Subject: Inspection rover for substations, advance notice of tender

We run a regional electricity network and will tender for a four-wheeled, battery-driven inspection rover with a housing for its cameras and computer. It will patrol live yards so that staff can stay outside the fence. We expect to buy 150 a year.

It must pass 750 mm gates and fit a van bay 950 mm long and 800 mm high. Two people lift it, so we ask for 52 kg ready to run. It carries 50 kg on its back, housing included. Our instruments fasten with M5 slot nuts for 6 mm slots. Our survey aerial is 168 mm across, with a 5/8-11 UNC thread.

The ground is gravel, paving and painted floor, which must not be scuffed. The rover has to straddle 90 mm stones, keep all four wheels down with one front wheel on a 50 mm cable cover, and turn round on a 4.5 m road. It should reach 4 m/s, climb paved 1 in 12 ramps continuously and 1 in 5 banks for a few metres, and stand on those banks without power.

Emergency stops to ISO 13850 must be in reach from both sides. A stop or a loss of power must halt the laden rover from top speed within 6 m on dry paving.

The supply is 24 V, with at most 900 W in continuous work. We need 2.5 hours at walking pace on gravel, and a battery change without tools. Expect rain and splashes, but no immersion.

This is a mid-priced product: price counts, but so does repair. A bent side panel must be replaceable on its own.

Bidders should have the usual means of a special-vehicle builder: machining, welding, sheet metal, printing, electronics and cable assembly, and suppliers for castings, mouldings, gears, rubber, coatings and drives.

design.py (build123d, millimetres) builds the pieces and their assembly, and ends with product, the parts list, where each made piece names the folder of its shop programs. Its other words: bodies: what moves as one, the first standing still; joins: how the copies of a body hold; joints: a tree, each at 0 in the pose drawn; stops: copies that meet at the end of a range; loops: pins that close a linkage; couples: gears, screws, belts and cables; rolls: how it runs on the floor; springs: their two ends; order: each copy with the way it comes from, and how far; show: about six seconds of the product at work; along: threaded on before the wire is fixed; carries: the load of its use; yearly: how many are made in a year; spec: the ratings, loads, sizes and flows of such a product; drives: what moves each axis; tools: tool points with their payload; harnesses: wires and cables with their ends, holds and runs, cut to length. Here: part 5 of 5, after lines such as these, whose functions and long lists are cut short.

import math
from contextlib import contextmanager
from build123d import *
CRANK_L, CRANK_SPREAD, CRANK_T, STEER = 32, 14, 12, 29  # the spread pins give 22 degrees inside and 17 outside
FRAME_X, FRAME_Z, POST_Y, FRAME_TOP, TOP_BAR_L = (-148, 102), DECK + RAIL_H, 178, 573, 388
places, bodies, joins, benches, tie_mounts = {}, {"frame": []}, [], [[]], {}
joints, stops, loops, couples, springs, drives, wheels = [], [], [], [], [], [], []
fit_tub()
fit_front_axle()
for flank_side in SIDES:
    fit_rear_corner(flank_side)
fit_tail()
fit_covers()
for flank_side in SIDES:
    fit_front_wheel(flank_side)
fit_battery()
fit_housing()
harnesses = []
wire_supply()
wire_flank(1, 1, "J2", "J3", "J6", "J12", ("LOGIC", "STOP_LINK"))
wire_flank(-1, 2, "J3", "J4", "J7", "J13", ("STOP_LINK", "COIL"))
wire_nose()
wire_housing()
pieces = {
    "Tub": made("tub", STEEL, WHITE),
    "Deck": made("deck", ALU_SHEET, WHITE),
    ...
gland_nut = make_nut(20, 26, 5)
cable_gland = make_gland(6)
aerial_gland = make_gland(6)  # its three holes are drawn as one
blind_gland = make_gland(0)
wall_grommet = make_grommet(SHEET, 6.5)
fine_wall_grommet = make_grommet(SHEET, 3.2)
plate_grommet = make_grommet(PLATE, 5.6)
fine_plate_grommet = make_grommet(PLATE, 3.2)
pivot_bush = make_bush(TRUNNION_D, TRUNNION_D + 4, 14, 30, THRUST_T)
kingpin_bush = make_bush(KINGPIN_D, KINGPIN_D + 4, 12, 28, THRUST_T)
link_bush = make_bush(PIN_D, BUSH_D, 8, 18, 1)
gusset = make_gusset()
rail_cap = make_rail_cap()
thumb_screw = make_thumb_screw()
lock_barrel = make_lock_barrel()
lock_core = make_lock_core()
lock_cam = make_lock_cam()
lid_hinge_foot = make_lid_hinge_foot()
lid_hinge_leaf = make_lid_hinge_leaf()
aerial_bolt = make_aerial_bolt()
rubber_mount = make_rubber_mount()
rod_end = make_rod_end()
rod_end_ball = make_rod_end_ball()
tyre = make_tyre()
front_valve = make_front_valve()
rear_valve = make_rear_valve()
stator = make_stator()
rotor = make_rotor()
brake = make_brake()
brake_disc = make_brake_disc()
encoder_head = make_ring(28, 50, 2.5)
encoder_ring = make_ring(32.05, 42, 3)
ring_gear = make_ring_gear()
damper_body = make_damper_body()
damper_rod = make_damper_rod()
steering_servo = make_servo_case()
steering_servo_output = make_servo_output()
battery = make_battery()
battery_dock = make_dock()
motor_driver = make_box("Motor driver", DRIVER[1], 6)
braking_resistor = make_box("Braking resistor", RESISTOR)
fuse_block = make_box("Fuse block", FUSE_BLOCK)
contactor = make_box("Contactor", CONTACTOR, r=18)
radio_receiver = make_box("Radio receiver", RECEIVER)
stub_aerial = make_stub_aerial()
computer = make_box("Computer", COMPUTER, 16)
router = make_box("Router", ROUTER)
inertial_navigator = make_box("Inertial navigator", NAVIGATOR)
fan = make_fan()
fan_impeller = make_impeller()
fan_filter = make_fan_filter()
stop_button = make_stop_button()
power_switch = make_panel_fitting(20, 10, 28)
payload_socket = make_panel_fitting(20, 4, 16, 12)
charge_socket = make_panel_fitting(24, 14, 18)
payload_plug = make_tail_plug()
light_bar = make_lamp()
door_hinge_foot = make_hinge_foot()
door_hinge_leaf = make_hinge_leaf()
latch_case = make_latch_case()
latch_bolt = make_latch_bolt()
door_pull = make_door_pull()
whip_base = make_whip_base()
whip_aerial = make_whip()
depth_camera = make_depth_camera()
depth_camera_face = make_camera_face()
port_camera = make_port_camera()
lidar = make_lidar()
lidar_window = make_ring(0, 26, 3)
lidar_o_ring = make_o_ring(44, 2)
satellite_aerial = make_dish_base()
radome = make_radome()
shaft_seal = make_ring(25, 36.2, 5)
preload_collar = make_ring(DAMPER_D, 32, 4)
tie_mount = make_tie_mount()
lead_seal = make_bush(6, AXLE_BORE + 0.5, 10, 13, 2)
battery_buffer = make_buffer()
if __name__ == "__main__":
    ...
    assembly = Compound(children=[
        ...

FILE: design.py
        *[at * gland_nut for at in places["Gland nut"]],  # Gland nut
        *[at * cable_gland for at in places["Cable gland"]],  # Cable gland
        *[at * aerial_gland for at in places["Aerial gland"]],  # Aerial gland
        *[at * blind_gland for at in places["Blind gland"]],  # Blind gland
        *[at * wall_grommet for at in places["Wall grommet"]],  # Wall grommet
        *[at * fine_wall_grommet for at in places["Fine wall grommet"]],  # Fine wall grommet
        *[at * plate_grommet for at in places["Plate grommet"]],  # Plate grommet
        *[at * fine_plate_grommet for at in places["Fine plate grommet"]],  # Fine plate grommet
        *[at * pivot_bush for at in places["Pivot bush"]],  # Pivot bush
        *[at * kingpin_bush for at in places["Kingpin bush"]],  # Kingpin bush
        *[at * link_bush for at in places["Link bush"]],  # Link bush
        *[at * gusset for at in places["Gusset"]],  # Gusset
        *[at * rail_cap for at in places["Rail cap"]],  # Rail cap
        *[at * thumb_screw for at in places["Thumb screw"]],  # Thumb screw
        *[at * lock_barrel for at in places["Lock barrel"]],  # Lock barrel
        *[at * lock_core for at in places["Lock core"]],  # Lock core
        *[at * lock_cam for at in places["Lock cam"]],  # Lock cam
        *[at * lid_hinge_foot for at in places["Lid hinge foot"]],  # Lid hinge foot
        *[at * lid_hinge_leaf for at in places["Lid hinge leaf"]],  # Lid hinge leaf
        *[at * aerial_bolt for at in places["Aerial bolt"]],  # Aerial bolt
        *[at * rubber_mount for at in places["Rubber mount"]],  # Rubber mount
        *[at * rod_end for at in places["Rod end"]],  # Rod end
        *[at * rod_end_ball for at in places["Rod end ball"]],  # Rod end ball
        *[at * tyre for at in places["Tyre"]],  # Tyre
        *[at * front_valve for at in places["Front valve"]],  # Front valve
        *[at * rear_valve for at in places["Rear valve"]],  # Rear valve
        *[at * stator for at in places["Stator"]],  # Stator
        *[at * rotor for at in places["Rotor"]],  # Rotor
        *[at * brake for at in places["Brake"]],  # Brake
        *[at * brake_disc for at in places["Brake disc"]],  # Brake disc
        *[at * encoder_head for at in places["Encoder head"]],  # Encoder head
        *[at * encoder_ring for at in places["Encoder ring"]],  # Encoder ring
        *[at * ring_gear for at in places["Ring gear"]],  # Ring gear
        *[at * damper_body for at in places["Damper body"]],  # Damper body
        *[at * damper_rod for at in places["Damper rod"]],  # Damper rod
        *[at * steering_servo for at in places["Steering servo"]],  # Steering servo
        *[at * steering_servo_output for at in places["Steering servo output"]],  # Steering servo output
        *[at * battery for at in places["Battery"]],  # Battery
        *[at * battery_dock for at in places["Battery dock"]],  # Battery dock
        *[at * motor_driver for at in places["Motor driver"]],  # Motor driver
        *[at * braking_resistor for at in places["Braking resistor"]],  # Braking resistor
        *[at * fuse_block for at in places["Fuse block"]],  # Fuse block
        *[at * contactor for at in places["Contactor"]],  # Contactor
        *[at * radio_receiver for at in places["Radio receiver"]],  # Radio receiver
        *[at * stub_aerial for at in places["Stub aerial"]],  # Stub aerial
        *[at * computer for at in places["Computer"]],  # Computer
        *[at * router for at in places["Router"]],  # Router
        *[at * inertial_navigator for at in places["Inertial navigator"]],  # Inertial navigator
        *[at * fan for at in places["Fan"]],  # Fan
        *[at * fan_impeller for at in places["Fan impeller"]],  # Fan impeller
        *[at * fan_filter for at in places["Fan filter"]],  # Fan filter
        *[at * stop_button for at in places["Stop button"]],  # Stop button
        *[at * power_switch for at in places["Power switch"]],  # Power switch
        *[at * payload_socket for at in places["Payload socket"]],  # Payload socket
        *[at * charge_socket for at in places["Charge socket"]],  # Charge socket
        *[at * payload_plug for at in places["Payload plug"]],  # Payload plug
        *[at * light_bar for at in places["Light bar"]],  # Light bar
        *[at * door_hinge_foot for at in places["Door hinge foot"]],  # Door hinge foot
        *[at * door_hinge_leaf for at in places["Door hinge leaf"]],  # Door hinge leaf
        *[at * latch_case for at in places["Latch case"]],  # Latch case
        *[at * latch_bolt for at in places["Latch bolt"]],  # Latch bolt
        *[at * door_pull for at in places["Door pull"]],  # Door pull
        *[at * whip_base for at in places["Whip base"]],  # Whip base
        *[at * whip_aerial for at in places["Whip aerial"]],  # Whip aerial
        *[at * depth_camera for at in places["Depth camera"]],  # Depth camera
        *[at * depth_camera_face for at in places["Depth camera face"]],  # Depth camera face
        *[at * port_camera for at in places["Port camera"]],  # Port camera
        *[at * lidar for at in places["Lidar"]],  # Lidar
        *[at * lidar_window for at in places["Lidar window"]],  # Lidar window
        *[at * lidar_o_ring for at in places["Lidar O-ring"]],  # Lidar O-ring
        *[at * satellite_aerial for at in places["Satellite aerial"]],  # Satellite aerial
        *[at * radome for at in places["Radome"]],  # Radome
        *[at * shaft_seal for at in places["Shaft seal"]],  # Shaft seal
        *[at * preload_collar for at in places["Preload collar"]],  # Preload collar
        *[at * tie_mount for at in places["Tie mount"]],  # Tie mount
        *[at * lead_seal for at in places["Lead seal"]],  # Lead seal
        *[at * battery_buffer for at in places["Battery buffer"]],  # Battery buffer
    ])

product = {
    "name": "Four-wheeled inspection rover",
    "yearly": 150,
    "pieces": pieces,
    "bodies": bodies,
    "joins": joins,
    "joints": joints,
    "stops": stops,
    "loops": loops,
    "couples": couples,
    "springs": springs,
    "drives": drives,
    "rolls": {"along": [1, 0, 0], "wheels": wheels},
    "tools": [{"on": "Rail-1", "at": [0, 0, FRAME_Z], "payload_kg": 50}],
    "carries": [{"on": ["Rail-1", "Rail-2"], "newtons": 490}],
    "harnesses": harnesses,
    "order": benches[0],
    "show": [{"move": {"roll": 500}, "seconds": 1.5},
             {"move": {"steering": STEER, "left suspension": 12}, "seconds": 1},
             {"move": {"steering": -STEER, "left suspension": 0, "right suspension": 12}, "seconds": 1.5},
             {"move": {"steering": 0, "right suspension": 0}, "seconds": 1},
             {"move": {"roll": 0}, "seconds": 1.5}],
    # 42 kg of chassis with its battery and 10 kg of equipped housing; with brakes, rims turned from solid and a steel tub it weighs 59 kg
    "spec": {"size": [825, 640, None], "grams": 52000, "volts": 24, "watts": 900},
}
